We rent welding equipment to small fabrication shops by the week. We need a six-axis arc welding robot arm on its own pedestal, complete with wire feeder, spool holder and torch. Our customers have no robot crew. They run fixtures into the arm, leave it in spatter and grinding dust, and send it back for the next hire. Torch leads caught on fixtures are our commonest repair. A programming mistake should cost us a cheap part and not a new arm, and our yard mechanics must be able to change any motor with hand tools.

The robot serves tables about 800 mm high and is bolted to a concrete floor. It plugs into our control cabinets, which have six 220 V servo drives and size 16B rectangular connectors. The welding source stands apart. We would take 200 a year at about €9,000 each, without cabinet and source.

| Need | Target or limit |
|---|---|
| Reach, waist axis to wrist centre | 1,425 mm |
| Payload with torch, centre 100 mm ahead of the tool flange | 6 kg; 180 N in a hard stop |
| Speed of axes 1 to 6 | 175, 175, 185, 330, 360, 600 °/s |
| Waist travel | at least 300° |
| Repeatability | ±0.1 mm |
| Welding current | 300 A at 35% duty |
| Wire spool carried | 300 mm, 200 N when full |
| Tool face | ISO 9409-1-50-4-M6 |
| Drives, base and plugs | IP54 |
| Mass with pedestal | at most 300 kg |
| Floor area bolted down | at most 700 × 700 mm |

**Design reasoning**

**Reach and what it does to the shoulder**

Reach comes first, because every torque follows from it. I put the shoulder 155 mm ahead of the waist axis, make the lower arm 614 mm, raise the roll axis 200 mm above the elbow and place the wrist centre 625 mm along it. Stretched out, that gives 155 + 614 + √(625² + 200²) = 1,425 mm. The pedestal is 490 mm high and the shoulder 450 mm above it, so an 800 mm table lies 140 mm below the shoulder.

My mass estimates, with drives, are 25 kg for the lower arm, 28 for the elbow with its feeder, 10 for the forearm and 4 for the wrist. With the arm level, the shoulder holds 9.81 × (25 × 0.30 + 28 × 0.66 + 10 × 1.08 + 4 × 1.31 + 6 × 1.46) = 498 N m. A 5.7 N m motor through 121 to 1 gives 690 N m before losses, and I rate the axis at 550. The elbow holds 9.81 × (28 × 0.05 + 10 × 0.47 + 4 × 0.70 + 6 × 0.85) = 137 N m against 167.

The 50 N m left at the shoulder equals less than 5 kg at the forearm. So the castings from the elbow outward are A356 aluminium. Base, turret and lower arm are ductile iron, where stiffness is worth more than mass.

**Reducers**

One arc minute at 1,425 mm is 0.41 mm, so ordinary planetary gearboxes are out. Axes 1 to 3 get two-stage cycloidal reducers, whose own bearings carry the joints. Axes 4 to 6 get strain wave units. Each big carrier is held by six screws and clocked by a dowel. At the shoulder's 1,500 N m peak, each M12 on the 76 mm circle must hold 1,500 / (6 × 0.038) = 6.6 kN by friction, so I use class 12.9.

A lower arm on one side needs no second bearing and comes off with its carrier screws. A yoke would be stiffer in twist, but at rest the load, taken in the middle plane, twists the arm by only about 48 × 9.81 × 0.145 = 68 N m. I take the single arm, hollow, about 110 × 63 mm at its waist with 7 mm walls.

**Twelve lines past a turning waist**

A hollow waist reducer would let the harness run up the axis, but it costs more and pushes the motor aside on another gear stage. The price decides: a solid reducer, with the same motor and size as the shoulder's, and the motor upright on the axis. The harness must then go round it.

I split the supply into twelve thin lines: four for welding current, four for power, three for signals and one for gas. They roll in a U between two stainless shells of 95 and 133 mm radius. The room is 159 mm high, which gives bends of 7.2 to 8.3 line diameters. The four welding lines have 72 mm² together, so 300 A at 35% duty (177 A effective) is 2.5 A/mm².

From the turret a soft 40 mm sleeve carries nine lines and an earth wire up inside the lower arm. It is gripped at both ends and tied in the middle.

**Keeping the torch lead off the fixtures**

A lead slung over the forearm would allow a cheap solid wrist, but it is the repair the customer complains of. I run the 20 mm torch cable along the roll axis, between the legs of a forked forearm and through the wrist, in 25 mm liners. An endless swivel in the torch keeps axes 4 and 6 from winding it up. The price of this is two hollow reducers and a bow of cable exposed in the fork.

The wrist motors are 122 mm long and the wrist about 112 mm wide, so they can't share it with the cable. They lie across the forearm's root, and belts run down the legs. The right belt drives the bend through 80 to 1. The left one drives a mitre pair, a 25 to 47 spur pair and a 30 to 1 reducer, 56.4 to 1 in all. The roll motor sits beside its axis on a 24 to 36 belt ahead of 50 to 1.

With the load 205 mm from the bend axis, bending takes 6 × 9.81 × 0.205 = 12 N m, plus about 2 for the wrist itself, against 17 rated. In a hard stop the load takes 180 × 0.205 = 37 N m and the wrist about 6, which uses the whole 43 N m peak.

Between tool flange and torch mount lies 6 mm of phenolic laminate. With sleeves on the screws, an insulating dowel and a washer under the clamp plate, it keeps welding current out of the wrist bearings.

**Making two hundred a year**

The links are sand cast: patterns are affordable at this volume, and cores give hollow arms that milling from solid would not. In turret and elbow the seats of each joint are bored in one set-up, and both bend seats of the forearm are bored in line. Most flat pieces are laser-cut, so a change needs no tool. The pedestal is 240 mm square tube between two plates, with its top faced after welding. Motors, reducers, belts, feeder and torch are bought.

**Mistakes, assembly and service**

At the waist, a dog on the turret meets a soft steel pin of 22 mm at 170° either way. I estimate 370 J in a run-away at full reach. The pin should bend and stop the turret once the drive has tripped. Until then the motor pushes too, with up to 17.2 × 121 = 2,081 N m, which the 370 J leave out; the pin must be sized for both. It is cheap, but the turret overhangs it: to change it, the arm is lifted off the pedestal and the base unbolted from below.

The pedestal is bolted down first. Turret, waist reducer and base go on it as one unit; then come the waist motor, shoulder drive, lower arm, elbow and forearm. The wrist is built into the forearm on the bench. The waist motor lifts out of its bowl, and the shoulder and elbow motors come off the left side. Belts are tightened by sliding their motors, and the encoder battery is changed from outside.

**Check**

- Reach: met, 1,425 mm.
- Payload: not shown yet. By my mass estimates the static torque leaves 550 − 498 = 52 N m at the shoulder, 9% of its rating, so the parts must be weighed and the sums repeated. The hard stop has no spare at the bend axis or the elbow, and three times the shoulder's static torque is 1,494 N m against 1,500. To be tested.
- Speed: met, with motors at 3,530, 3,530, 3,730, 4,125, 4,800 and 5,700 rpm, below their limits of 4,500, 4,500, 4,500, 5,000, 6,000 and 6,000. Axis 6 decides its spur pair. With 24 to 48 teeth it would need exactly its 6,000 rpm limit. Bending also turns its motor, by up to 60 rpm, so 600 °/s would be missed by about 1% when both run flat out in the unfavourable sense. With 25 to 47 on the same centres it needs 100 × 30 × 47 / 25 + 60 = 5,700 rpm.
- Waist travel: met, 330°.
- Repeatability: to be tested.
- Welding current: met on ratings; the torch takes 350 A at 35%.
- Spool: met; 200 N gives about 8 MPa in the post and at most about 20 MPa in its foot plate. The spool turns on a bought 50 mm hub with a brake. Its M10 spindle goes through a bush welded into the post, as the nut would dent the bare tube. The load, 65 mm out, tilts the hub with 13 N m, and its collar of 17 mm radius needs 13 / 0.017 = 0.8 kN of the nut's pull to stay seated.
- Tool face: met for the screws, the dowel and the 31.5 mm recess, and on the 63 mm outside for tools whose collar is at most 5 mm deep. The heads of the flange's M4 screws reach 57 + 7 = 64 mm, so they are sunk 5 mm below the face, and only the part in front of them is turned to 63 mm. Their counterbores notch its edge in eight places. A deeper collar meets the 68 mm step behind and doesn't fit.
- IP54: missed at the wrist motors' plugs; otherwise to be tested. The junction and belt covers keep out only spatter and fingers. The wrist motors' plugs lie behind such covers without a seal of their own, and must be changed for sealed ones.
- Mass: met by estimate, 268 kg.
- Floor area: met, 600 × 600 mm.
- Control cabinets: matched in voltage and connector size, with six 220 V motors and two 16B connectors. The buyer has yet to tell us the cabinets' inserts, pin layout and encoder signals.
- Price: not costed; this must be done against the €9,000 before release. The solid waist reducer, shared shoulder and waist drive, sand castings and laser-cut plates serve it.
- Cheap part after a mistake: to be tested at the waist, where changing the pin is a long job; missed at axes 2 to 5, which have no buffers. The waist's soft part must come off from outside, and those four need such stops too, sized for their run-away energy and their motors' push; axis 4 must give up part of its 360° of travel to make room for one. Axis 6 can overrun freely, thanks to the torch's swivel. A torch run into a fixture trips its shock sensor, which stops the drives; whether that comes soon enough to spare the arm has to be worked out from the stopping distance.
- Motors changed with hand tools: met at axes 1 and 6; missed at axes 2 to 5, which nothing holds safely while the motor is out. Socket screws hold all six motors, but the arm must be propped first, because the brakes sit in the motors. Axes 2 to 5 need locks that safely hold 498, 137, 14 and 14 N m without a motor, and in any pose, since a dead motor can't drive the arm to a pin hole. How such a lock grips each joint has to be worked out.
- Torch lead clear of fixtures: to be tested. It still shows behind the elbow and in the fork. The shock sensor's two thin wires would catch if they looped loose below the torch mount, so they run close along it, under a 3 mm steel guard that the torch cap's screws hold.

The cables are another weak spot. The torch cable bends to about R 60, three of its diameters, at the ends of the bend axis, and the arm's lines to about R 67 at the ends of shoulder and elbow travel. Their life has to be tested. Three diameters is too tight for a cable that flexes all day, so the fork needs a longer bow or axis 5 less travel.

A waist stop that comes off from outside and is sized for the motor's push too, the soft stops of axes 2 to 5, the locks named above, sealed plugs for the wrist motors, and a longer cable bow or less travel at axis 5 are still missing from the model that follows and are needed before release.

design.py (build123d, millimetres) builds the pieces and their assembly, and ends with product, the parts list, where each made piece names the folder of its shop programs. Its other words: bodies: what moves as one, the first standing still; joins: how the copies of a body hold; joints: a tree, each at 0 in the pose drawn; couples: gears, screws, belts and cables; cables: drawn only; order: each copy with the way it comes from, and how far; show: about six seconds of the product at work; stands: false if it is held, hung or bolted down; mounted: what a wall, door or bench holds; yearly: how many are made in a year; spec: the ratings, loads, sizes and flows of such a product; drives: what moves each axis; tools: tool points with their payload; tolerances: datums, sizes and fits that matter, by piece. Part 1 of 6:

FILE: design.py
"""Six-axis arc welding robot, 6 kg and 1,425 mm reach, on a welded pedestal.

Each link is drawn in its own frame: x forward, y to the robot's left, z up, with the origin on its joint.
"""
import functools
import math
from bisect import bisect
from dataclasses import dataclass, replace
from itertools import accumulate

from build123d import *


# ---------------------------------------------------------------- Axes
PEDESTAL_HEIGHT = 490
SHOULDER_FORWARD, SHOULDER_HEIGHT = 155, 450
ARM_LENGTH = 614
ROLL_HEIGHT = 200  # the roll axis above the elbow
FOREARM_LENGTH = 625
FLANGE_REACH = 105
WAIST_ANGLE, SHOULDER_ANGLE, ELBOW_ANGLE, BEND_ANGLE = 62, 15.5, 34, 8  # from the home pose

BASE = Pos(0, 0, PEDESTAL_HEIGHT)
TURRET = BASE * Rot(0, 0, 180 + WAIST_ANGLE)
ARM = TURRET * Pos(SHOULDER_FORWARD, 0, SHOULDER_HEIGHT) * Rot(0, SHOULDER_ANGLE, 0)
ELBOW = ARM * Pos(0, 0, ARM_LENGTH) * Rot(0, -ELBOW_ANGLE, 0)
FOREARM = ELBOW * Pos(0, 0, ROLL_HEIGHT)
WRIST = FOREARM * Pos(FOREARM_LENGTH, 0, 0) * Rot(0, BEND_ANGLE, 0)

# ---------------------------------------------------------------- Shop standards
DRAFT = 1.5
STOCK = 3  # on cast faces that are machined
PRINT = 25  # length of a core print
LEAD_IN = 0.5
EDGE_BREAK = 0.4  # on cut edges that a hand meets
MILLED_PLAY = 0.03  # H7; a bore over 100 mm is milled to a plug gauge and not bored
SHAFT_GRIP, SMALL_GRIP = 0.02, 0.01  # of a bearing seat on the diameter: k5, and k5 or N7 under 30 mm
RING_PLAY, RING_FLOAT = 0.02, 0.5  # where an outer ring slides in its seat: H7, and the room behind it
DOWEL_PLAY, DOWEL_TRAVEL = 0.03, 1  # across and along a dowel's slot
PITCH = {3: 0.5, 4: 0.7, 5: 0.8, 6: 1, 8: 1.25, 10: 1.5, 12: 1.75, 16: 2}
TAP_DRILL = {3: 2.5, 4: 3.3, 5: 4.2, 6: 5, 8: 6.8, 10: 8.5, 12: 10.2, 16: 14}
CLEAR = {3: 3.4, 4: 4.5, 5: 5.5, 6: 6.6, 8: 9, 10: 11, 12: 13.5, 16: 18}
HEAD = {3: 5.5, 4: 7, 5: 8.5, 6: 10, 8: 13, 10: 16, 12: 18, 16: 24}  # ISO 4762
KEY = {3: 2.5, 4: 3, 5: 4, 6: 5, 8: 6, 10: 8, 12: 10, 16: 14}
DRILL_POINT = 0.3  # length of a 118 degree point, in diameters
REAM_STOCK, REAM_RUN = 0.2, 1  # on the diameter, and how far the drill goes past the reamer
WAY = {"+X": (1, 0, 0), "-X": (-1, 0, 0), "+Y": (0, 1, 0), "-Y": (0, -1, 0), "+Z": (0, 0, 1), "-Z": (0, 0, -1)}
SIDE = Plane.XZ  # side views: x to the right, z up; its normal points to the robot's right
FRONT = Plane.YZ
UP = (Align.CENTER, Align.CENTER, Align.MIN)
DOWN = (Align.CENTER, Align.CENTER, Align.MAX)


# ---------------------------------------------------------------- Places and outlines
def face_at(point, way):
    """The plane through point that looks along way."""
    normal = Vector(WAY.get(way, way)).normalized()
    across = Vector(0, 1, 0) if abs(normal.X) > 0.9 else Vector(1, 0, 0)
    return Plane(point, across - normal * across.dot(normal), normal)


def seated(point, way, turn=0):
    return face_at(point, way).location * Rot(0, 0, turn)


def moved(point, way, distance):
    return tuple(Vector(point) + face_at(point, way).z_dir * distance)


def spots(centre, way, offsets):
    return [tuple(face_at(centre, way).from_local_coords(offset)) for offset in offsets]


def polar(radius, angle):
    return radius * math.cos(math.radians(angle)), radius * math.sin(math.radians(angle))


def leaning(heading, out):
    """A way at heading degrees above +x in a side view, which leans by out degrees to the robot's right."""
    level, aside = polar(1, out)
    x, z = polar(level, heading)
    return x, -aside, z


def ring(circle, count, start=0):
    return [polar(circle / 2, start + 360 * k / count) for k in range(count)]


def grid(along, across):
    return [(a * along / 2, b * across / 2) for a, b in ((1, 1), (-1, 1), (-1, -1), (1, -1))]


def repeated(places, offsets):
    return [(u + du, v + dv) for u, v in places for du, dv in offsets]


def corners(*points):
    """An anticlockwise polygon (u, v, radius) as the circles of its corners; a hollow corner gets a negative radius."""
    circles = []
    for before, (u, v, radius), after in zip(points[-1:] + points[:-1], points, points[1:] + points[:1]):
        back, ahead = (Vector(p[0] - u, p[1] - v).normalized() for p in (before, after))
        centre = Vector(u, v) + (back + ahead).normalized() * radius / math.sin(math.radians(back.get_angle(ahead)) / 2)
        circles.append((centre.X, centre.Y, math.copysign(radius, ahead.cross(back).Z)))
    return circles


def oblong(u0, u1, v0, v1, radius):
    return corners((u0, v0, radius), (u1, v0, radius), (u1, v1, radius), (u0, v1, radius))


def slot(u, v, width, travel):
    return [(u + travel / 2, v, width / 2), (u - travel / 2, v, width / 2)]


def sector(inner, outer, first, last, corner=2):
    """A part of a ring between two angles."""
    near, far = inner + corner + 0.01, outer - corner + 0.01
    return [(*polar(far, first), corner), (0, 0, outer), (*polar(far, last), corner), (*polar(near, last), corner), (0, 0, -inner), (*polar(near, first), corner)]


def grown(circles, by):
    return [(u, v, radius + by) for u, v, radius in circles]


def seen_from_left(circles):
    """A side view as it lies on a face that looks along +y."""
    return [(u, -v, radius) for u, v, radius in circles[::-1]]


def hollow(first, second, radius):
    """The hollow corner between two circles of an anticlockwise outline."""
    span, near, far = math.dist(first[:2], second[:2]), first[2] + radius + 0.1, second[2] + radius + 0.1
    angle = math.atan2(second[1] - first[1], second[0] - first[0]) - math.acos((near**2 + span**2 - far**2) / (2 * near * span))
    return first[0] + near * math.cos(angle), first[1] + near * math.sin(angle), -radius


def arcs(circles):
    """Start, middle and end of the arc on each circle, where a taut band runs anticlockwise round them all."""
    normals = [math.atan2(b[1] - a[1], b[0] - a[0]) - math.acos((a[2] - b[2]) / math.dist(a[:2], b[:2])) for a, b in zip(circles, circles[1:] + circles[:1])]
    found = []
    for (u, v, radius), arrive, leave in zip(circles, normals[-1:] + normals[:-1], normals):
        sweep = (leave - arrive) % math.tau - math.tau * (radius < 0)
        found.append([(u + radius * math.cos(t), v + radius * math.sin(t)) for t in (arrive, arrive + sweep / 2, arrive + sweep)])
    return found


def outline(circles, plane=Plane.XY):
    if len(circles) == 1:
        return plane * Face(Wire(Edge.make_circle(circles[0][2], Plane((*circles[0][:2], 0)))))
    bends, edges = arcs(circles), []
    for bend, following in zip(bends, bends[1:] + bends[:1]):
        edges += [Edge.make_three_point_arc(*bend), Edge.make_line(bend[2], following[0])]
    return plane * Face(Wire(edges))


# ---------------------------------------------------------------- Plain solids
def prism(circles, plane, low, high):
    return Solid.extrude(outline(circles, plane.offset(low)), plane.z_dir * (high - low))


def rod(point, way, diameter, length):
    return Solid.make_cylinder(diameter / 2, length, face_at(point, way))


def block(x0, x1, y0, y1, z0, z1, edge=0):
    box = Solid.make_box(x1 - x0, y1 - y0, z1 - z0, Plane((x0, y0, z0)))
    return box.fillet(edge, box.edges()) if edge else box


def turned(profile, point=(0, 0, 0), way="+Z"):
    """A body of revolution from (radius, height) points; a third number rounds that corner."""
    face = Face(Wire.make_polygon([(p[0], 0, p[1]) for p in profile]))
    for radius, height, *rounding in profile:
        if rounding:
            face = face.fillet_2d(rounding[0], [face.vertices().sort_by_distance((radius, 0, height))[0]])
    return Solid.revolve(face, 360, Axis.Z).moved(seated(point, way))


def taper(height):
    return abs(height) * math.tan(math.radians(DRAFT))


def drafted(circles, parting, low, high, edge=0):
    """A casting's prism: widest on the parting plane, with draft to low below and to high above it, and rounded ends."""
    halves = []
    for height in filter(None, (low, high)):
        half = Solid.extrude_taper(outline(circles), (0, 0, abs(height)), DRAFT)
        half = half.fillet(edge, half.faces().sort_by(Axis.Z)[-1].edges()) if edge else half
        halves.append(half if height > 0 else half.mirror(Plane.XY))
    return united(*halves).moved(parting.location)


def sided(circles, right, left, edge=0, parting=0):
    """A side view, drafted from the parting at y = parting out to y = right and y = left."""
    return drafted(circles, SIDE.offset(-parting), parting - left, parting - right, edge)


def united(first, *others):
    return first.fuse(*others).solid() if others else first


def blended(body, addition, radius):
    """Two bodies as one, with a fillet where they meet."""
    whole = united(body, addition)
    return whole.fillet(radius, new_edges(body, addition, combined=whole))


def eased(body, opening, radius):
    """A body less an opening, whose edges are rounded."""
    rest = (body - opening).solid()
    return rest.fillet(radius, new_edges(body, opening, combined=rest))


# ---------------------------------------------------------------- Machined features
@dataclass
class Seat:
    """A round recess, bore or spot face. floor: the middle of its floor; it opens along way and is depth deep.

    island: the diameter that stays; fit: an H7 bore, with a lead-in at its mouth.
    """
    name: str
    way: str
    floor: tuple
    diameter: float
    depth: float
    island: float = 0
    fit: bool = False

    def solids(self):
        wall, lead = self.diameter / 2, LEAD_IN * self.fit
        mouth = [(wall, self.depth - lead), (wall + lead, self.depth)] if lead else [(wall, self.depth)]
        return [turned([(self.island / 2, 0), (wall, 0), *mouth, (self.island / 2, self.depth)], self.floor, self.way)]


@dataclass
class Flat:
    """A milled face or pocket: circles in the plane through floor, open along way."""
    name: str
    way: str
    floor: tuple
    circles: list
    depth: float

    def solids(self):
        return [prism(self.circles, face_at(self.floor, self.way), 0, self.depth)]


@dataclass
class Rim:
    """The broken edge of a cut face: its outline in the plane through floor, which looks along way. A hole has a negative radius.

    An edge that isn't closed runs from where the outline leaves its first circle to where it meets its last.
    """
    name: str
    way: str
    floor: tuple
    circles: list
    closed: bool = True

    def solids(self):
        face, deep = face_at(self.floor, self.way), EDGE_BREAK + 1
        if len(self.circles) == 1:
            u, v, radius = self.circles[0]
            return [turned([(abs(radius - deep), 1), (abs(radius + 1), 1), (abs(radius + 1), -deep)], spots(self.floor, self.way, [(u, v)])[0], self.way)]
        if self.closed:
            kept = Solid.extrude_taper(outline(grown(self.circles, 1)), (0, 0, deep + 1), 45)
            return [(prism(grown(self.circles, 0.8), Plane.XY, 0, deep + 0.5) - kept).solid().moved(face.offset(-deep).location)]
        bends = arcs(self.circles)
        edge = Wire([*[Edge.make_line(bend[2], following[0]) for bend, following in zip(bends, bends[1:])], *[Edge.make_three_point_arc(*bend) for bend in bends[1:-1]]])
        start = Vector(bends[0][2])
        out = (Vector(bends[1][0]) - start).cross(Vector(0, 0, 1)).normalized()
        wedge = Face(Wire.make_polygon([start + out * aside + Vector(0, 0, up) for aside, up in ((-deep, 1), (1, 1), (1, -deep))]))
        return [Solid.sweep(wedge, edge).moved(face.location)]


@dataclass
class Mouths:
    """Countersinks that break the edges of holes, at points of a face that looks along way."""
    name: str
    way: str
    points: list
    diameter: float
    proud: float = 1  # metal that may stand above the face

    def solids(self):
        wall = self.diameter / 2 + EDGE_BREAK
        return [turned([(0, -wall), (wall + self.proud, self.proud), (0, self.proud)], point, self.way) for point in self.points]


@dataclass
class Holes:
    """Holes that start at centre + offsets on a face that looks along way. thread: tapped to depth; sunk: a counterbore's diameter and depth."""
    name: str
    way: str
    centre: tuple
    offsets: list
    depth: float
    thread: int = 0
    diameter: float = 0
    through: bool = False
    sunk: tuple = (0, 0)
    proud: float = 0  # metal that may stand above the face
    reamed: bool = False

    @property
    def points(self):
        return spots(self.centre, self.way, self.offsets)

    @property
    def drill(self):
        return TAP_DRILL[self.thread] if self.thread else round(self.diameter - REAM_STOCK, 1) if self.reamed else self.diameter

    @property
    def drilled(self):
        return self.depth + (3 * PITCH[self.thread] if self.thread else REAM_RUN * self.reamed) * (not self.through)

    def solids(self):
        wall, (wide, deep) = (self.thread or self.diameter) / 2, self.sunk
        profile = [(0, self.proud), (wide / 2, self.proud), (wide / 2, -deep), (wall, -deep)] if wide else [(0, self.proud), (wall, self.proud)]
        profile += [(wall, -self.depth)]
        if self.drilled > self.depth:
            profile += [(self.drill / 2, -self.depth), (self.drill / 2, -self.drilled)]
        profile += [(0, -self.drilled - (0 if self.through else DRILL_POINT * self.drill))]
        return [turned(profile, point, self.way) for point in self.points]

    def seats(self, rise=0):
        """Where the screws' heads bear, rise above the face."""
        return [seated(moved(point, self.way, rise - self.sunk[1]), self.way) for point in self.points]

    def threads(self):
        return [thread(self.thread, point, moved(point, self.way, -self.depth)) for point in self.points if self.thread]


@dataclass
class Casting:
    """skin: the outer body; rooms: what the cores leave hollow; prints: where the cores lie in the sand; shell: the skin with its rounded openings."""
    skin: Solid
    rooms: list
    prints: list
    shell: Solid = None


def dowel_slot(way, face, offset, diameter, depth):
    """For a dowel that only clocks a piece: the slot points at the pilot that centres it."""
    return Flat("dowel slot", way, moved(face, way, -depth), slot(*offset, diameter + DOWEL_PLAY, DOWEL_TRAVEL), depth)


def zero_hole(joint, way, face, offset, diameter, depth, through=False, proud=0, sunk=(0, 0)):
    """A gauge pin passes the zero holes of both links when their joint is at home, and its encoder is set there."""
    return Holes(f"{joint} zero hole", way, face, [offset], depth, diameter=diameter, through=through, sunk=sunk, proud=proud, reamed=True)


def both_mouths(hole):
    """Of a hole through a lug."""
    return [Mouths(hole.name, hole.way, hole.points, hole.diameter),
            Mouths(hole.name, tuple(-face_at(hole.centre, hole.way).z_dir), [moved(point, hole.way, -hole.depth) for point in hole.points], hole.diameter)]


def thread(size, start, end, male=False, pitch=None):
    return {"male": male, "d": size, "pitch": pitch or PITCH[size], "from": list(start), "to": list(end)}


def threads_of(cuts):
    return [t for cut in cuts if isinstance(cut, Holes) for t in cut.threads()]


def machine(cuts):
    """Takes the machined features off the piece that is being built."""
    for cut in cuts:
        add(cut.solids(), mode=Mode.SUBTRACT, clean=False)


# ---------------------------------------------------------------- Lofted bodies
def section(x, y0, y1, z0, z1, n, mid, slope, side):
    """The outline across X at x: y0 to y1 wide at height mid, z0 to z1 high. n: 2 an ellipse, 3 full, 6 nearly square; (above, below) if they differ. Both halves lean in from mid by slope, the draft."""
    y, half, edges = (y0 + y1) / 2, (y1 - y0) / 2, []
    for high, power in zip((z1 - mid, z0 - mid), n if isinstance(n, tuple) else (n, n)):
        if abs(high) < 1e-6:
            edges.append(Edge.make_line((x, y1, mid), (x, y0, mid)))
            continue
        lean = min(slope * abs(high), 0.6 * half)
        turns = [k * math.pi / 400 for k in range(401)]
        rise = [abs(math.sin(t)) ** (2 / power) if 0 < k < 400 else 0 for k, t in enumerate(turns)]
        fine = [Vector(x, y + (half - lean * r) * math.copysign(abs(math.cos(t)) ** (2 / power), math.cos(t)), mid + high * r) for t, r in zip(turns, rise)]
        run = [0, *accumulate((b - a).length for a, b in zip(fine, fine[1:]))]
        spots = [(bisect(run, s := run[-1] * k / 12) - 1, s) for k in range(1, 12)]
        points = [fine[0], *(fine[i] + (fine[i + 1] - fine[i]) * ((s - run[i]) / (run[i + 1] - run[i])) for i, s in spots), fine[-1]]
        ways = [Vector(0, -lean, way * high).normalized() * (run[-1] / 12) for way in (1, -1)]
        edges.append(Edge.make_spline(points, ways, parameters=list(range(13)), scale=False))
    return Wire([edges[side < 0], Edge.make_line((x, y0, mid), (x, y1, mid))] if side else edges)


def rounded(s, depth, how):
    """Rows that close the end s over depth: a "dome", a barrel about "y" or "z" (which narrows at its tip, for draft), or "flat" with an edge of that radius."""
    x, y0, y1, z0, z1, n, mid = s
    y, out = (y0 + y1) / 2, []
    for f in (0.12, 0.2, 0.3, 0.4, 0.5, 0.6, 0.7, 0.8, 0.87, 0.93, 0.97, 0.99, 1):
        fy, fz = {"dome": (f, f), "y": (1, f), "z": (f, 1 - (1 - f) ** 4 * 1.3), "flat": (1, 1)}[how]
        edge = abs(depth) * (1 - f) * (how == "flat")
        out.append((x + depth * (1 - math.sqrt(1 - f * f)), y + (y0 - y) * fy + edge, y + (y1 - y) * fy - edge, mid + (z0 - mid) * fz + edge, mid + (z1 - mid) * fz - edge, n, mid))
    return out


def even(rows):
    """Rows at even steps, on curves that pass through the given ones and never overshoot them: a loft through uneven sections bulges."""
    flat = [(*r[:5], *(r[5] if isinstance(r[5], tuple) else (r[5], r[5])), r[6]) for r in rows]
    steps = [math.hypot(b[0] - a[0], max(abs(v - u) for u, v in zip(a[1:5], b[1:5]))) for a, b in zip(flat, flat[1:])]
    rates = [[(v - u) / h for u, v in zip(a, b)] for a, b, h in zip(flat, flat[1:], steps)]
    slopes = [rates[0], *([2 * p * q / (p + q) if p * q > 0 else 0 for p, q in zip(a, b)] for a, b in zip(rates, rates[1:])), rates[-1]]
    out, count = [], min(max(round(sum(steps) / 15), 20), 40)
    for i in range(count):
        s, k = i * sum(steps) / (count - 1), 0
        while k < len(steps) - 1 and s > steps[k]:
            s, k = s - steps[k], k + 1
        t, h = s / steps[k], steps[k]
        r = [(1 + 2 * t) * (1 - t) ** 2 * a + t * (1 - t) ** 2 * h * p + t * t * (3 - 2 * t) * b + t * t * (t - 1) * h * q for a, b, p, q in zip(flat[k], flat[k + 1], slopes[k], slopes[k + 1])]
        out.append((*r[:5], (r[5], r[6]), r[7]))
    return out


def laid(rows, wall, start, end, past):
    rows = [(*r[:5], r[5] if len(r) > 5 else 2.5, r[6] if len(r) > 6 else (r[3] + r[4]) / 2) for r in rows]
    if wall:
        slope = lambda k, i: (rows[min(k + 1, len(rows) - 1)][i] - rows[max(k - 1, 0)][i]) / (rows[min(k + 1, len(rows) - 1)][0] - rows[max(k - 1, 0)][0])
        rows = [(r[0], *(r[i] + wall * math.hypot(1, slope(k, i)) * (1 if i % 2 else -1) for i in range(1, 5)), *r[5:]) for k, r in enumerate(rows)]
    for way, how in ((1, start), (-1, end)):
        first, rest = (rows[0], rows[1:]) if way > 0 else (rows[-1], rows[-2::-1])
        first = (first[0] + way * (wall if how else -past * bool(wall)), *first[1:])
        rows = ((rounded(first, way * max(how[0] - wall, 1), how[1]) if how else [first]) + rest)[::way]
    return even(rows)


def body(rows, wall=0.0, start=None, end=None, side=0, past=1.0, draft=1.5, at=Plane.XY):
    """A smooth solid along X through rows (x, y0, y1, z0, z1, n, mid); n and mid may be left off; mid = z0 (a flat bottom) is for solid bodies with square or dome ends only.
    start, end: (depth, "dome", "y", "z" or "flat") closes that end inside the first or last x, round or with an edge radius, and the next row lies further in than depth; None cuts it square and leaves it open.
    With wall: the room inside, which runs past an open end. side: 1 or -1 gives only what lies above or below mid; a room then reaches 1 past it, so that a half shell is the one less the other. at: where X, Y and Z lie."""
    rows = [(*r[:6], r[6] - side * bool(wall)) for r in laid(rows, wall, start, end, past)]
    near = [(rows[max(k - 1, 0)], rows[min(k + 1, len(rows) - 1)]) for k in range(len(rows))]
    steep = [min(math.hypot(1, max(abs(b[1] - a[1]), abs(b[2] - a[2])) / (b[0] - a[0])), 4) for a, b in near]
    return Solid.make_loft([at * section(*r, math.tan(math.radians(draft)) * s, side) for r, s in zip(rows, steep)])


# ---------------------------------------------------------------- Sizes of the bought drives
@dataclass(frozen=True)
class Servo:
    """An AC servo motor with brake and absolute encoder. Its flange lies on z = 0 and its shaft points to +z."""
    square: float
    spigot: float
    spigot_height: float
    circle: float
    screw: int
    flange: float
    body: float  # from the flange's face to the encoder's cap
    length: float
    shaft: float
    shaft_length: float
    rotor: float  # diameter at the air gap
    stack: float
    key: tuple = ()  # width, height above the shaft, length; a shaft without one has a flat

    @property
    def holes(self):
        return ring(self.circle, 4, 45)[:: 2 if self.square < 50 else 1]


MAIN_SERVO = Servo(130, 110, 6, 145, 8, 12, 152, 192, 22, 55, 68, 64, (6, 2.5, 40))  # J1 and J2
ELBOW_SERVO = Servo(130, 110, 6, 145, 8, 12, 138, 178, 22, 55, 68, 46, (6, 2.5, 40))
ROLL_SERVO = Servo(60, 50, 3, 70, 5, 7, 124, 150, 14, 30, 28, 55, (5, 2, 20))
WRIST_SERVO = Servo(40, 30, 2.5, 46, 4, 5, 102, 122, 8, 25, 18, 48)  # J5 and J6


@dataclass(frozen=True)
class Cycloid:
    """A two-stage cycloidal reducer. The case's seat lies on z = 0, the motor above it, the carrier's face below."""
    outer: float
    flange: float
    circle: float
    screw: int
    spigot: float
    spigot_height: float
    carrier: float
    rear: float  # of the carrier, toward the motor
    hub: float
    output: float  # the carrier's face below the seat
    output_circle: float
    output_screw: int
    motor: float  # the motor's flange above the seat
    pinion: float  # pitch diameters of the first stage
    planet: float
    planets: float  # the lower face of the three planet gears above the seat
    paired: float = 0  # where they lie behind the carrier's face, its screws stand in pairs between them, so many degrees from each pair's middle
    ratio: int = 121

    @property
    def holes(self):
        return ring(self.circle, 16, 180 / 16)

    @property
    def output_holes(self):
        return [hole for side in (-1, 1) for hole in ring(self.output_circle, 3, 60 + side * (self.paired or 30))]

    @property
    def dowel(self):
        return -self.output_circle / (3 if self.paired else 2), 0

    @property
    def gear_end(self):
        """How far the input gear reaches from the motor's flange: through the planets."""
        return self.motor - self.planets + (0 if self.paired else 6)


PLANET_FACE = 9
MAIN_REDUCER = Cycloid(183, 24, 168, 8, 155, 14, 124, 25, 105, 42, 76, 12, 92, 20, 48, 25)  # the compact size 60, with its planets behind the carrier
ELBOW_REDUCER = Cycloid(145, 20, 133, 6, 124, 10, 98, 21, 84, 35, 64, 10, 58, 17, 28, -28, 15.5)  # size 20, with its planets at the output end
PILOT_DEPTH = 5  # of a reducer's carrier in its recess
CARRIER_DOWEL, OUTPUT_DOWEL = (8, 20, 7), (4, 10, 4)  # ISO 2338: diameter, length, and how far it stands out
DECK = 20  # the wall between motor and reducer
SEAL_BORE, SEAL_OUTER, SEAL_WIDTH = 35, 52, 7
SEAL_CARRIER_SEAT, SEAL_CARRIER_WIDTH, SEAL_CARRIER_SUNK = 116, 10, 7  # grease pushes the carrier against the shoulder of its seat
O_RING_CORD, O_RING_Z, O_GROOVE_WIDTH, O_GROOVE_DEPTH = 2, 5, 2.7, 1.5  # squeezed by a quarter
THIN_RING, THIN_CORD, THIN_GROOVE_WIDTH, THIN_GROOVE_DEPTH = 38, 1.5, 2.1, 1.1  # the O-rings of the wrist
FACE_RING = 26  # the bore of the O-ring round a carrier's open centre
# Each cycloidal reducer is greased through the middle of its carrier's face; the old grease passes discs, pins and bearings, and leaves by a plug beside the motor.
GREASE_RADIUS = 73.5  # of that plug


@dataclass(frozen=True)
class Wave:
    """A closed strain wave unit. Its flange seats on z = 0, its output looks up and its input down."""
    outer: float
    flange: float
    circle: float
    screws: int
    body: float
    depth: float
    output: float
    output_height: float
    output_circle: float
    output_screws: int
    bore: float
    input: float
    input_depth: float
    input_circle: float
    ratio: int

    @property
    def holes(self):
        return ring(self.circle, self.screws, 180 / self.screws)

    @property
    def output_holes(self):
        return ring(self.output_circle, self.output_screws, 180 / self.output_screws)

    @property
    def dowel(self):
        return -self.output_circle / 2, 0

    @property
    def input_holes(self):
        return ring(self.input_circle, 6)


ROLL_REDUCER = Wave(115, 9, 102, 12, 90, 27.5, 76, 21, 57, 12, 29, 42, 34.5, 35.5, 50)
TWIST_REDUCER = replace(ROLL_REDUCER, ratio=30)  # the same size, for the sake of its bore
# J5 has a flat unit with a plain input shaft
BEND_OUTER, BEND_FLANGE, BEND_CIRCLE, BEND_BODY, BEND_BODY_LENGTH = 80, 7, 71, 62, 14
BEND_OUTPUT, BEND_OUTPUT_HEIGHT, BEND_OUTPUT_CIRCLE, BEND_RATIO = 44, 18, 27, 80
BEND_HOLES, BEND_OUTPUT_HOLES = ring(BEND_CIRCLE, 8, 22.5), ring(BEND_OUTPUT_CIRCLE, 6, 30)
BEND_DOWEL = (-BEND_OUTPUT_CIRCLE / 2, 0)


def motor_bores(joint, flange, way):
    """The seats of a seal carrier and of a motor's spigot, which open toward the reducer."""
    return [Seat(f"{joint} seal carrier seat", way, moved(flange, way, SEAL_CARRIER_SUNK), SEAL_CARRIER_SEAT, DECK - SEAL_CARRIER_SUNK, fit=True),
            Seat(f"{joint} motor bore", way, moved(flange, way, -4), MAIN_SERVO.spigot + MILLED_PLAY, SEAL_CARRIER_SUNK + 4, fit=True)]


def carrier_pilot(joint, unit, face, way):
    """The recess that centres a reducer's carrier, the one for its O-ring, and the slot for its dowel."""
    return [Seat(f"{joint} pilot", way, face, unit.hub + MILLED_PLAY * (unit.hub > 100), PILOT_DEPTH, fit=True),
            Seat(f"{joint} O-ring recess", way, moved(face, way, -O_GROOVE_DEPTH), FACE_RING + 2 * O_RING_CORD, O_GROOVE_DEPTH),
            dowel_slot(way, face, unit.dowel, CARRIER_DOWEL[0], CARRIER_DOWEL[2] + 1)]


def reducer_room(unit, motor, seat, flange):
    """The core between a reducer's seat and its motor's flange, as radius and height. Behind the spigot it widens for the grease outlet."""
    bore, neck, step = unit.spigot / 2 - STOCK, motor.spigot / 2 - STOCK, seat + unit.spigot_height + 1.5
    return [(bore, step), (GREASE_RADIUS + 3.5, step), (GREASE_RADIUS + 3.5, flange - DECK), (neck, flange - DECK), (neck, flange + 8), (0, flange + 8)]


def belt_centres(pitch, teeth, first, second):
    """The distance between two pulleys of first and second teeth under a belt of so many teeth."""
    free = pitch * (teeth - (first + second) / 2) / 4
    return free + math.sqrt(free**2 - (pitch * (second - first) / math.pi) ** 2 / 8)


# ---------------------------------------------------------------- Pedestal
FLOOR_PLATE, TOP_PLATE, PLATE_THICKNESS = 600, 340, 20
TOP_THICKNESS = 18  # faced after welding, and left bare under the base
ANCHOR_SPACING, ANCHOR_HOLE = 550, 18
ANCHORS = grid(ANCHOR_SPACING, ANCHOR_SPACING)
SPARE_ANCHORS = ring(ANCHOR_SPACING, 4)
COLUMN, COLUMN_CORNER = 240, 14
COLUMN_WALL = 8
COLUMN_LENGTH = PEDESTAL_HEIGHT - PLATE_THICKNESS - TOP_THICKNESS
TOP_PLATE_OPENING = 120
FOOT_SCREWS = grid(260, 260)
FOOT_DOWELS, FOOT_DOWEL = [(-95, 130), (95, 130)], (10, 24, 10)  # ISO 2338: diameter, length, and how far it stands out
FLOOR_OUTLINE = oblong(-FLOOR_PLATE / 2, FLOOR_PLATE / 2, -FLOOR_PLATE / 2, FLOOR_PLATE / 2, 3)
TOP_OUTLINE = oblong(-TOP_PLATE / 2, TOP_PLATE / 2, -TOP_PLATE / 2, TOP_PLATE / 2, 3)
FLOOR_RIMS = [Rim("lower edge", "-Z", (0, 0, 0), FLOOR_OUTLINE), Rim("upper edge", "+Z", (0, 0, PLATE_THICKNESS), FLOOR_OUTLINE),
              Mouths("spare anchor holes", "+Z", [(x, y, PLATE_THICKNESS) for x, y in SPARE_ANCHORS], ANCHOR_HOLE)]
TOP_RIMS = [Rim("lower edge", "-Z", (0, 0, 0), TOP_OUTLINE), Rim("upper edge", "+Z", (0, 0, TOP_THICKNESS), TOP_OUTLINE),
            *[Rim("mouth of a hole", "-Z", (x, y, 0), [(0, 0, -size / 2)]) for places, size in ((FOOT_SCREWS, 16), (FOOT_DOWELS, FOOT_DOWEL[0])) for x, y in places]]  # cut before the column is in the way
TOP_PLATE_CUTS = [Holes("foot screws", "+Z", (0, 0, TOP_THICKNESS), FOOT_SCREWS, TOP_THICKNESS, thread=16, through=True),
                  Holes("dowels", "+Z", (0, 0, TOP_THICKNESS), FOOT_DOWELS, TOP_THICKNESS, diameter=FOOT_DOWEL[0], through=True, reamed=True)]


def make_floor_plate():
    with BuildPart() as plate:
        extrude(outline(FLOOR_OUTLINE), PLATE_THICKNESS)
        with Locations(*ANCHORS, *SPARE_ANCHORS):
            Hole(ANCHOR_HOLE / 2)
        machine(FLOOR_RIMS)
    return plate.part


def make_column():
    with BuildPart() as column:
        with BuildSketch():
            RectangleRounded(COLUMN, COLUMN, COLUMN_CORNER)
            offset(amount=-COLUMN_WALL, mode=Mode.SUBTRACT)
        extrude(amount=COLUMN_LENGTH)
    return column.part


def make_top_plate():
    with BuildPart() as plate:
        extrude(outline(TOP_OUTLINE), TOP_THICKNESS)
        Hole(TOP_PLATE_OPENING / 2)
        machine(TOP_PLATE_CUTS + TOP_RIMS)
    return plate.part


# ---------------------------------------------------------------- Base
FOOT, FOOT_THICKNESS, BASE_PARTING = 300, 22, 10
DRUM_RADIUS, DRUM_HEIGHT, BASE_WALL = 148, 170, 8
NECK_WIDTH, NECK_END, NECK_TOP = 220, 188, 158
BOX_WIDTH, BOX_START, BOX_END, BOX_BOTTOM, BOX_TOP, BOX_WALL = 292, 160, 242, 8, 138, 13
BOX_MIDDLE = (BOX_BOTTOM + BOX_TOP) / 2
STOP_PAD = (164, 192, 90, 124)  # x from, to; y from, to
STOP_PAD_TOP = 178
# The turret's dog meets the stop pin at 170 degrees either way. A run-away at full reach, load and speed has 370 J with the motor's rotor: it bends the soft pin
# by 32 degrees, at 22 kN, and ends at 178 degrees; the pin is then replaced. The neck is sunk round it, so that it has room to bend
STOP_RADIUS, STOP_BOSS, STOP_SEAT_Z, STOP_RECESS = 161, 48, 126, oblong(145, 200, -40, 40, 10)
STOP_PIN, STOP_SOCKET, STOP_TOP, STOP_BUFFER = 22, 36, 170.5, (28, 16)
WAIST_ZERO, BASE_EARTH = (194, -50), (BOX_START + 15, -116, BOX_MIDDLE)
WAIST_MOTOR_Z = 188
WAIST_SEAT_Z = WAIST_MOTOR_Z - MAIN_REDUCER.motor
WAIST_OUTPUT_Z = WAIST_SEAT_Z - MAIN_REDUCER.output
POST_RADIUS, POST_POCKET, POST_DECK = 63, 51, 18  # the column that holds the J1 carrier
CONNECTOR_SCREWS = [(y, z) for y in (-120, -40, 40, 120) for z in (-57.5, 57.5)]
WELL_FLOOR, BASE_CLIP_RADIUS, BASE_CLIP_ANGLE = BASE_WALL + 3, 85, 60
TROUGH_SCREWS = ring(2 * BASE_CLIP_RADIUS, 3, BASE_CLIP_ANGLE)  # the first one holds the harness clip too
GREASE_WAY_Z, NIPPLE_Z, NECK_WALL = WAIST_OUTPUT_Z - POST_DECK / 2, 124, 12
SOCKET_PLACES = [(-78, 0), (-4, 0)]
SOCKET_SCREWS, SOCKET_CUTOUT = grid(32, 103), (35, 84)  # size 16B bulkhead housing

FOOT_HOLES = Holes("foot screws", "+Z", (0, 0, FOOT_THICKNESS), FOOT_SCREWS, FOOT_THICKNESS, diameter=CLEAR[16], through=True, sunk=(26, 8), proud=2)
WAIST_CARRIER_HOLES = Holes("carrier screws", "-Z", (0, 0, WAIST_OUTPUT_Z - POST_DECK), MAIN_REDUCER.output_holes, POST_DECK + 1, diameter=CLEAR[12], through=True)
TROUGH_HOLES = Holes("trough screws", "-Z", (0, 0, 0), [(x, -y) for x, y in TROUGH_SCREWS], WELL_FLOOR, thread=6, through=True)
COLUMN_GREASE_HOLE = Holes("J1 grease inlet", "+X", (POST_RADIUS, 0, GREASE_WAY_Z), [(0, 0)], 7, thread=6)  # a hose joins it to the nipple outside the neck
COLUMN_GREASE_WAY = Holes("J1 grease way", "+X", moved(COLUMN_GREASE_HOLE.centre, "-X", 7), [(0, 0)], 50, diameter=TAP_DRILL[6])
NIPPLE_HOLE = Holes("J1 grease nipple", "-Y", (132, taper(NIPPLE_Z - 4 - BASE_PARTING) - NECK_WIDTH / 2, NIPPLE_Z), [(0, 0)], 11, thread=6, through=True, proud=1)
CONNECTOR_HOLES = Holes("connector plate screws", "+X", (BOX_END, 0, BOX_MIDDLE), CONNECTOR_SCREWS, 10, thread=5)
STOP_HOLE = Seat("stop pin socket", "+Z", (STOP_RADIUS, 0, STOP_SEAT_Z - STOP_SOCKET), STOP_PIN, STOP_SOCKET, fit=True)
BASE_EARTH_HOLE = Holes("earth screw", "+X", BASE_EARTH, [(0, 0)], 8.5, thread=4)
BASE_CUTS = [
    Flat("foot", "-Z", (0, 0, 0), oblong(-FOOT / 2 - 10, FOOT / 2 + 10, -FOOT / 2 - 10, FOOT / 2 + 10, 10), STOCK + 1),
    Flat("gate stub", "-Z", (0, 0, FOOT_THICKNESS + 14), oblong(-FOOT / 2 - 22, -FOOT / 2 + 1, -40, 40, 11), FOOT_THICKNESS + 15),
    Holes("dowel", "-Z", (*FOOT_DOWELS[0], 0), [(0, 0)], FOOT_DOWEL[2] + 1, diameter=FOOT_DOWEL[0] + DOWEL_PLAY, reamed=True),
    dowel_slot("-Z", (*FOOT_DOWELS[1], 0), (0, 0), FOOT_DOWEL[0], FOOT_DOWEL[2] + 1),
    Seat("carrier screw face", "-Z", WAIST_CARRIER_HOLES.centre, 2 * POST_POCKET - 4, STOCK + 6),
    WAIST_CARRIER_HOLES, TROUGH_HOLES, COLUMN_GREASE_HOLE, COLUMN_GREASE_WAY, NIPPLE_HOLE,
    Seat("drum rim", "+Z", (0, 0, DRUM_HEIGHT), 2 * DRUM_RADIUS + 2, STOCK + 1),
    Seat("column top", "+Z", (0, 0, WAIST_OUTPUT_Z + PILOT_DEPTH), 2 * POST_RADIUS + 6, STOCK + 1),
    *carrier_pilot("J1", MAIN_REDUCER, (0, 0, WAIST_OUTPUT_Z), "+Z"),
    Holes("J1 grease way", "+Z", (0, 0, WAIST_OUTPUT_Z - O_GROOVE_DEPTH), [(8, 0)], POST_DECK / 2, diameter=TAP_DRILL[6]),
    Seat("stop face", "+Z", (STOP_RADIUS, 0, STOP_SEAT_Z), STOP_PIN + 5, STOCK + 1),
    STOP_HOLE, Holes("knock-out hole", "+Z", STOP_HOLE.floor, [(0, 0)], 7, diameter=10, through=True),
    FOOT_HOLES, zero_hole("J1", "+Z", (0, 0, BOX_TOP), WAIST_ZERO, 8, 6, proud=1),
    Flat("connector face", "+X", (BOX_END, 0, BOX_MIDDLE), oblong(-BOX_WIDTH / 2 - 10, BOX_WIDTH / 2 + 10, -75, 75, 10), 7),
    Seat("earth face", "+X", BASE_EARTH, 20, STOCK + 1),
    CONNECTOR_HOLES, BASE_EARTH_HOLE,
]


@functools.cache
def base_casting():
    parting, top, half = Plane.XY.offset(BASE_PARTING), DRUM_HEIGHT + STOCK, FOOT / 2
    rim, post_top = DRUM_RADIUS - taper(top - BASE_PARTING), WAIST_OUTPUT_Z + PILOT_DEPTH + STOCK
    flare = turned([(0, -10), (FOOT, -10), (FOOT, FOOT_THICKNESS), (DRUM_RADIUS + 22, FOOT_THICKNESS, 10), (DRUM_RADIUS - 1, FOOT_THICKNESS + 14, 12), (rim, top), (0, top)])
    with BuildPart() as skin:
        add(drafted(oblong(-half, half, -half, half, 16), parting, -STOCK - BASE_PARTING, top))
        add(flare, mode=Mode.INTERSECT)
        drum = turned([(0, BASE_PARTING), (DRUM_RADIUS - 0.5, BASE_PARTING), (rim - 0.5, top), (0, top)])
        add(blended(drum, drafted(oblong(40, NECK_END, -NECK_WIDTH / 2, NECK_WIDTH / 2, 14), parting, 0, NECK_TOP - BASE_PARTING, edge=10), 8))
        box = oblong(BOX_START, BOX_END + STOCK + 2.5, -BOX_WIDTH / 2, BOX_WIDTH / 2, 7)
        add([drafted(box, parting, 0, BOX_TOP - BASE_PARTING, edge=2), drafted(box, parting, BOX_BOTTOM - BASE_PARTING, 0)])
        add(drafted(STOP_RECESS, Plane.XY.offset(top), STOP_SEAT_Z + 2 - top, 0, edge=3), mode=Mode.SUBTRACT)
        x0, x1, y0, y1 = STOP_PAD
        for side in (oblong(x0, x1, y0, y1, 7), oblong(x0, x1, -y1, -y0, 7)):
            add(drafted(side, Plane.XY.offset(BOX_TOP - 5), 0, STOP_PAD_TOP - BOX_TOP + 5, edge=3))
    floor = BOX_BOTTOM + BOX_WALL
    well = turned([(0, post_top), (POST_RADIUS, post_top), (POST_RADIUS, WELL_FLOOR, 8), (DRUM_RADIUS - BASE_WALL, WELL_FLOOR, 4), (rim - BASE_WALL, top + 2), (0, top + 2)])
    neck = block(75, NECK_END - 12, NECK_WALL - NECK_WIDTH / 2, NECK_WIDTH / 2 - NECK_WALL, floor + 1, NECK_TOP - BASE_WALL, edge=6)
    box_room = block(BOX_START + 12, BOX_END + 20, -BOX_WIDTH / 2 + 12, BOX_WIDTH / 2 - 12, floor, BOX_TOP - BOX_WALL, edge=6)
    stop_boss = rod(moved(STOP_HOLE.floor, "-Z", 6), "+Z", STOP_BOSS, NECK_TOP)
    stop_roof = prism(grown(STOP_RECESS, 9), Plane.XY, STOP_SEAT_Z - BASE_WALL, top)
    neck -= [stop_boss, stop_roof, rod(NIPPLE_HOLE.centre, "+Y", 18, NIPPLE_HOLE.depth)]
    box_room -= [stop_boss, stop_roof, rod(moved(BASE_EARTH, "+X", STOCK), "-X", 16, 10)]
    pocket = drafted([(0, 0, POST_POCKET + 1.5)], Plane.XY.offset(-STOCK - 1), 0, WAIST_OUTPUT_Z - POST_DECK + 1, edge=3)
    prints = [drafted([(0, 0, rim - 4)], Plane.XY.offset(top - 5), 0, PRINT + 5), drafted([(0, 0, POST_POCKET + 6)], Plane.XY, -PRINT, 0),
              drafted(oblong(BOX_END - 8, BOX_END + PRINT + 6, -BOX_WIDTH / 2 + 5, BOX_WIDTH / 2 - 5, 6), parting, 0, BOX_TOP - BASE_PARTING - 5)]
    return Casting(skin.part.solid(), [well, neck, box_room, pocket], prints)


def machined(casting, cuts):
    with BuildPart() as piece:
        add(casting.shell or casting.skin)
        for room in casting.rooms:
            add(room, mode=Mode.SUBTRACT)
        machine(cuts)
    return piece.part


def make_base():
    return machined(base_casting(), BASE_CUTS)


# The waist lines roll in a smooth trough that stands in the base, clear of the raw casting and of the turning hub. They come in by a gateway in its shells;
# the ledge above that bears their upper run where it is long
TROUGH_INNER, TROUGH_OUTER, TROUGH_SHEET, TROUGH_PLATE = 95, 133, 1, 2  # the radii of the room between the shells; the thicknesses of the shells, and of floor and ledge
TROUGH_FLOOR, LEDGE_Z, LEDGE_ANGLES, GATEWAY = WELL_FLOOR + TROUGH_PLATE, 124, (-5, 90), (-16, 76)
TROUGH_HEIGHT = DRUM_HEIGHT - TROUGH_FLOOR
INNER_SHELL, OUTER_SHELL = (TROUGH_INNER - TROUGH_SHEET, 48), (TROUGH_OUTER, LEDGE_Z - TROUGH_FLOOR)  # the inside radius, and the height of the gateway
SHELL_SEAM = 0.4


def make_trough_shell(radius, gateway):
    """Rolled from sheet, with its seam above the middle of the gateway, on +x."""
    half = (GATEWAY[1] - GATEWAY[0]) / 2
    with BuildPart() as shell:
        add(turned([(radius, 0), (radius + TROUGH_SHEET, 0), (radius + TROUGH_SHEET, TROUGH_HEIGHT), (radius, TROUGH_HEIGHT)]))
        with BuildSketch():
            Polygon((0, 0), polar(2 * radius, -half), polar(2 * radius, half), align=None)
        extrude(amount=gateway, mode=Mode.SUBTRACT)
        add(block(0, 2 * radius, -SHELL_SEAM / 2, SHELL_SEAM / 2, 0, TROUGH_HEIGHT), mode=Mode.SUBTRACT)
    return shell.part


def make_trough_inner_shell():
    return make_trough_shell(*INNER_SHELL)


def make_trough_outer_shell():
    return make_trough_shell(*OUTER_SHELL)


# ---------------------------------------------------------------- Turret
SKIRT_RADIUS, SKIRT_BOTTOM, SKIRT_TOP, TURRET_WALL = 162, 172, 212, 8
SKIRT_CAST = SKIRT_BOTTOM - 6.5  # the underside as cast, on the parting
TURRET_FLOOR = 180  # its upper face
DOME = [(SKIRT_RADIUS - 3, 275, 220), (120, 385)]
RIM_REAR, RIM_FRONT = (-175, 208), (175, 380)
HUB_RADIUS = 92  # round the J1 reducer
BARREL_RADIUS, BARREL_LEFT = 99, 58
SHOULDER_MOTOR_Y = 44
SHOULDER_SEAT_Y = SHOULDER_MOTOR_Y - MAIN_REDUCER.motor
BARREL_RIGHT = SHOULDER_SEAT_Y - MAIN_REDUCER.flange  # the reducer's flange lies sunk in the barrel
SHOULDER = (SHOULDER_FORWARD, SHOULDER_HEIGHT)
MOTOR_RECESS = 170
UPRIGHT_WIDTH, UPRIGHT_REAR = 82, 87
GUSSET_RADIUS = 30  # under the barrel the bowl's roof runs on into the upright, and ties it back
JUNCTION_Y, JUNCTION_INNER = -175, -74
ROOF_ANGLE, ROOF_KNEE, ROOF_CUT, JUNCTION_WALL = 16.5, (10, 306), 6, 16
JUNCTION_REAR = -158
JUNCTION_CORNERS = [(JUNCTION_REAR, 190), (48, 186), (104, 240), (104, ROOF_KNEE[1]), ROOF_KNEE,
                    (JUNCTION_REAR, ROOF_KNEE[1] + (JUNCTION_REAR - ROOF_KNEE[0]) * math.tan(math.radians(ROOF_ANGLE)))]
ROOF_WAY = (*polar(1, 90 + ROOF_ANGLE)[:1], 0, polar(1, 90 + ROOF_ANGLE)[1])
ROOF = moved((ROOF_KNEE[0], 0, ROOF_KNEE[1]), ROOF_WAY, -ROOF_CUT)
ROOF_OUTLINE, ROOF_WINDOW = oblong(-166, -4, -174, -76, 14), oblong(-146, -24, -156, -96, 12)
ROOF_SCREWS = [(u, v) for u in (-152, -85, -15) for v in (-165, -86)]
JUNCTION_OUTLINE = corners(*[(*corner, 22) for corner in JUNCTION_CORNERS])
JUNCTION_SCREWS = [bend[1] for bend in arcs(grown(JUNCTION_OUTLINE, -10.5))]
TAIL = corners((-205, 196, 8), (-110, 176, 8), (-110, 243, 8), (-205, 243, 8))
TAIL_LEFT, TAIL_BOTTOM, TAIL_TOP, SPOOL_STEP = 122, 194, 236, 10  # the last: where the milled pad begins
EAR = oblong(100, 148, 224, 248, 7)
EAR_REACH = 208
SIDE_PAD, SIDE_PAD_RADIUS = oblong(8, 50, 175, 238, 4), SKIRT_RADIUS + 4  # upright, on the left of the skirt
DOG, DOG_WIDTH, DOG_ANGLE = oblong(146, 168, 162, 182, 4), 34, 8  # on the front of the skirt; its flanks are milled to 28 apart
ZERO_LUG, ZERO_LUG_Y, SHOULDER_ZERO = corners((92, 515, 5), (135, 535, 5), (132, 572, 5), (90, 564, 5)), (-26, 4), (-40, 111)
SLEEVE, SLEEVE_HOLE, GLAND_CIRCLE, GLAND_DEPTH = 40, 48, 61, 20  # both glands lie sunk, and aim the sleeve at their hub
SLEEVE_FOOT, SLEEVE_FOOT_WAY, GLAND_TURN, GLAND_BOSS = (58, -140, 301), leaning(70, 12), 60, 14
GLAND_SEAT = [circle for screw in ring(GLAND_CIRCLE, 2, GLAND_TURN) for circle in ((*screw, 6.5), (0, 0, SLEEVE_HOLE / 2 + 3.5))]
HARNESS_Y = -(TROUGH_INNER + TROUGH_OUTER) / 2
HARNESS_HOLE, ENTRY_SCREWS = oblong(-19, 19, -20, 20, 8.5), [(-28, 0), (28, 0)]  # through the turret's floor
TURRET_CLIP = (-122, 0)


def on_shoulder(y):
    return SHOULDER_FORWARD, y, SHOULDER_HEIGHT


WAIST_CASE_HOLES = Holes("J1 case screws", "-Z", (0, 0, WAIST_SEAT_Z), MAIN_REDUCER.holes, 14, thread=8)
WAIST_MOTOR_HOLES = Holes("J1 motor screws", "-Z", (0, 0, WAIST_MOTOR_Z - DECK), MAIN_SERVO.holes, DECK, thread=8, through=True, proud=1)  # from below, as the barrel overhangs them
WAIST_GREASE_HOLES = Holes("J1 grease outlet", "-Z", (0, 0, WAIST_MOTOR_Z - DECK), [(-GREASE_RADIUS, 0)], DECK, thread=6, through=True, proud=1)
TURRET_CLIP_HOLE = Holes("lead clip screw", "-Z", (0, 0, SKIRT_BOTTOM), [TURRET_CLIP], TURRET_FLOOR - SKIRT_BOTTOM, thread=6, through=True)
SHOULDER_CASE_HOLES = Holes("J2 case screws", "-Y", on_shoulder(SHOULDER_SEAT_Y), MAIN_REDUCER.holes, 14, thread=8)
SHOULDER_MOTOR_HOLES = Holes("J2 motor screws", "+Y", on_shoulder(SHOULDER_MOTOR_Y), MAIN_SERVO.holes, 10, thread=8)
SHOULDER_GREASE_HOLES = Holes("J2 grease outlet", "+Y", on_shoulder(SHOULDER_MOTOR_Y), [(0, -GREASE_RADIUS)], DECK + 0.5, thread=6, through=True)

JUNCTION_HOLES = Holes("junction cover screws", "-Y", (0, JUNCTION_Y, 0), JUNCTION_SCREWS, 8, thread=4)
ROOF_HOLES = Holes("top cover screws", ROOF_WAY, ROOF, ROOF_SCREWS, JUNCTION_WALL - ROOF_CUT + 5, thread=4, through=True)
SPOOL_HOLES = Holes("spool foot screws", "+Z", (-178, 50, TAIL_TOP), [(0, -16), (0, 16)], 14, thread=8)
ENTRY_HOLES = Holes("cable entry screws", "-Z", (0, HARNESS_Y, SKIRT_BOTTOM), ENTRY_SCREWS, TURRET_FLOOR - SKIRT_BOTTOM, diameter=CLEAR[4], through=True, sunk=(8, 4.2))
TURRET_GLAND_HOLES = Holes("gland screws", SLEEVE_FOOT_WAY, SLEEVE_FOOT, ring(GLAND_CIRCLE, 2, GLAND_TURN), 9, thread=4)
WAIST_ZERO_HOLE = zero_hole("J1", "-Z", (0, 0, TAIL_BOTTOM), (-WAIST_ZERO[0], WAIST_ZERO[1]), 8, TAIL_TOP - TAIL_BOTTOM, through=True, proud=2, sunk=(12, 3))
SHOULDER_ZERO_HOLE = zero_hole("J2", "-Y", on_shoulder(ZERO_LUG_Y[0]), SHOULDER_ZERO, 6, ZERO_LUG_Y[1] - ZERO_LUG_Y[0], through=True, proud=1)
WAIST_MOTOR_FACE = Seat("J1 motor face", "+Z", (0, 0, WAIST_MOTOR_Z), MOTOR_RECESS, 10)
TURRET_CUTS = [
    Seat("J1 case face", "-Z", WAIST_CASE_HOLES.centre, 2 * HUB_RADIUS + 12, 7),
    Seat("hub", "-Z", (0, 0, SKIRT_BOTTOM), 2 * HUB_RADIUS + 42, SKIRT_BOTTOM - WAIST_SEAT_Z + 1, island=2 * HUB_RADIUS),
    Seat("roof of the trough", "-Z", (0, 0, SKIRT_BOTTOM), 2 * DRUM_RADIUS + 2, 12, island=2 * HUB_RADIUS + 38),
    Flat("skirt", "-Z", (0, 0, SKIRT_BOTTOM), sector(DRUM_RADIUS - 8, SKIRT_RADIUS + 16, DOG_ANGLE, 360 - DOG_ANGLE, 8.5), 12),
    Seat("J1 case bore", "-Z", (0, 0, WAIST_SEAT_Z + MAIN_REDUCER.spigot_height + 2), MAIN_REDUCER.spigot + MILLED_PLAY, MAIN_REDUCER.spigot_height + 2, fit=True),
    *motor_bores("J1", (0, 0, WAIST_MOTOR_Z), "-Z"),
    Flat("harness hole", "-Z", (0, HARNESS_Y, TURRET_FLOOR + 5), HARNESS_HOLE, 21),
    WAIST_CASE_HOLES, WAIST_MOTOR_HOLES, WAIST_GREASE_HOLES, WAIST_MOTOR_FACE, TURRET_CLIP_HOLE, ENTRY_HOLES,
    WAIST_ZERO_HOLE, Mouths(WAIST_ZERO_HOLE.name, "-Z", [moved(WAIST_ZERO_HOLE.points[0], "-Z", -2)], WAIST_ZERO_HOLE.sunk[0], proud=3.5),  # on the tail's sloping underside
    Seat("J2 barrel face", "-Y", on_shoulder(BARREL_RIGHT), 2 * BARREL_RADIUS, STOCK + 1),
    Seat("J2 case face", "-Y", SHOULDER_CASE_HOLES.centre, MAIN_REDUCER.outer + 1, MAIN_REDUCER.flange),
    Seat("J2 case bore", "-Y", on_shoulder(SHOULDER_SEAT_Y + MAIN_REDUCER.spigot_height + 2), MAIN_REDUCER.spigot + MILLED_PLAY, MAIN_REDUCER.spigot_height + 2, fit=True),
    *motor_bores("J2", on_shoulder(SHOULDER_MOTOR_Y), "-Y"),
    SHOULDER_CASE_HOLES, SHOULDER_ZERO_HOLE, *both_mouths(SHOULDER_ZERO_HOLE),
    Flat("junction face", "-Y", JUNCTION_HOLES.centre, grown(JUNCTION_OUTLINE, 2), STOCK + 1),
    JUNCTION_HOLES,
    Seat("J2 motor face", "+Y", SHOULDER_MOTOR_HOLES.centre, MOTOR_RECESS, BARREL_LEFT - SHOULDER_MOTOR_Y),
    SHOULDER_MOTOR_HOLES, SHOULDER_GREASE_HOLES,
    Flat("spool pad", "+Z", SPOOL_HOLES.centre, oblong(-40, 34, SPOOL_STEP - SPOOL_HOLES.centre[1], 86, 11), 12),
    SPOOL_HOLES, both_mouths(WAIST_ZERO_HOLE)[1],
    Flat("gland seat", SLEEVE_FOOT_WAY, SLEEVE_FOOT, GLAND_SEAT, 30),
    Seat("sleeve hole", SLEEVE_FOOT_WAY, moved(SLEEVE_FOOT, SLEEVE_FOOT_WAY, -GLAND_DEPTH - 6), SLEEVE_HOLE, GLAND_DEPTH + 6),
    TURRET_GLAND_HOLES,
    Flat("top cover face", ROOF_WAY, ROOF, oblong(-186, 8, -186, -66, 11), ROOF_CUT + 2),
    Flat("harness window", ROOF_WAY, moved(ROOF, ROOF_WAY, -16), ROOF_WINDOW, 16),
    ROOF_HOLES,
    Rim("edge of the skirt", "-Z", (0, 0, SKIRT_BOTTOM), sector(DRUM_RADIUS, SKIRT_RADIUS, DOG_ANGLE, 360 - DOG_ANGLE)[:3], closed=False),
    *[Rim("edges of the barrel", "-Y", on_shoulder(BARREL_RIGHT), [(0, 0, radius)]) for radius in (BARREL_RADIUS - taper(BARREL_RIGHT), -(MAIN_REDUCER.outer + 1) / 2)],
    Rim("edge of the junction box", "-Y", JUNCTION_HOLES.centre, grown(JUNCTION_OUTLINE, -taper(JUNCTION_Y))),
    Rim("step of the spool pad", "+Z", (0, SPOOL_STEP, TAIL[3][1] + TAIL[3][2] - taper(SPOOL_STEP)), [(TURRET_WALL - SKIRT_RADIUS, 0, 0), (TAIL[3][0] - TAIL[3][2], 0, 0)], closed=False),
]
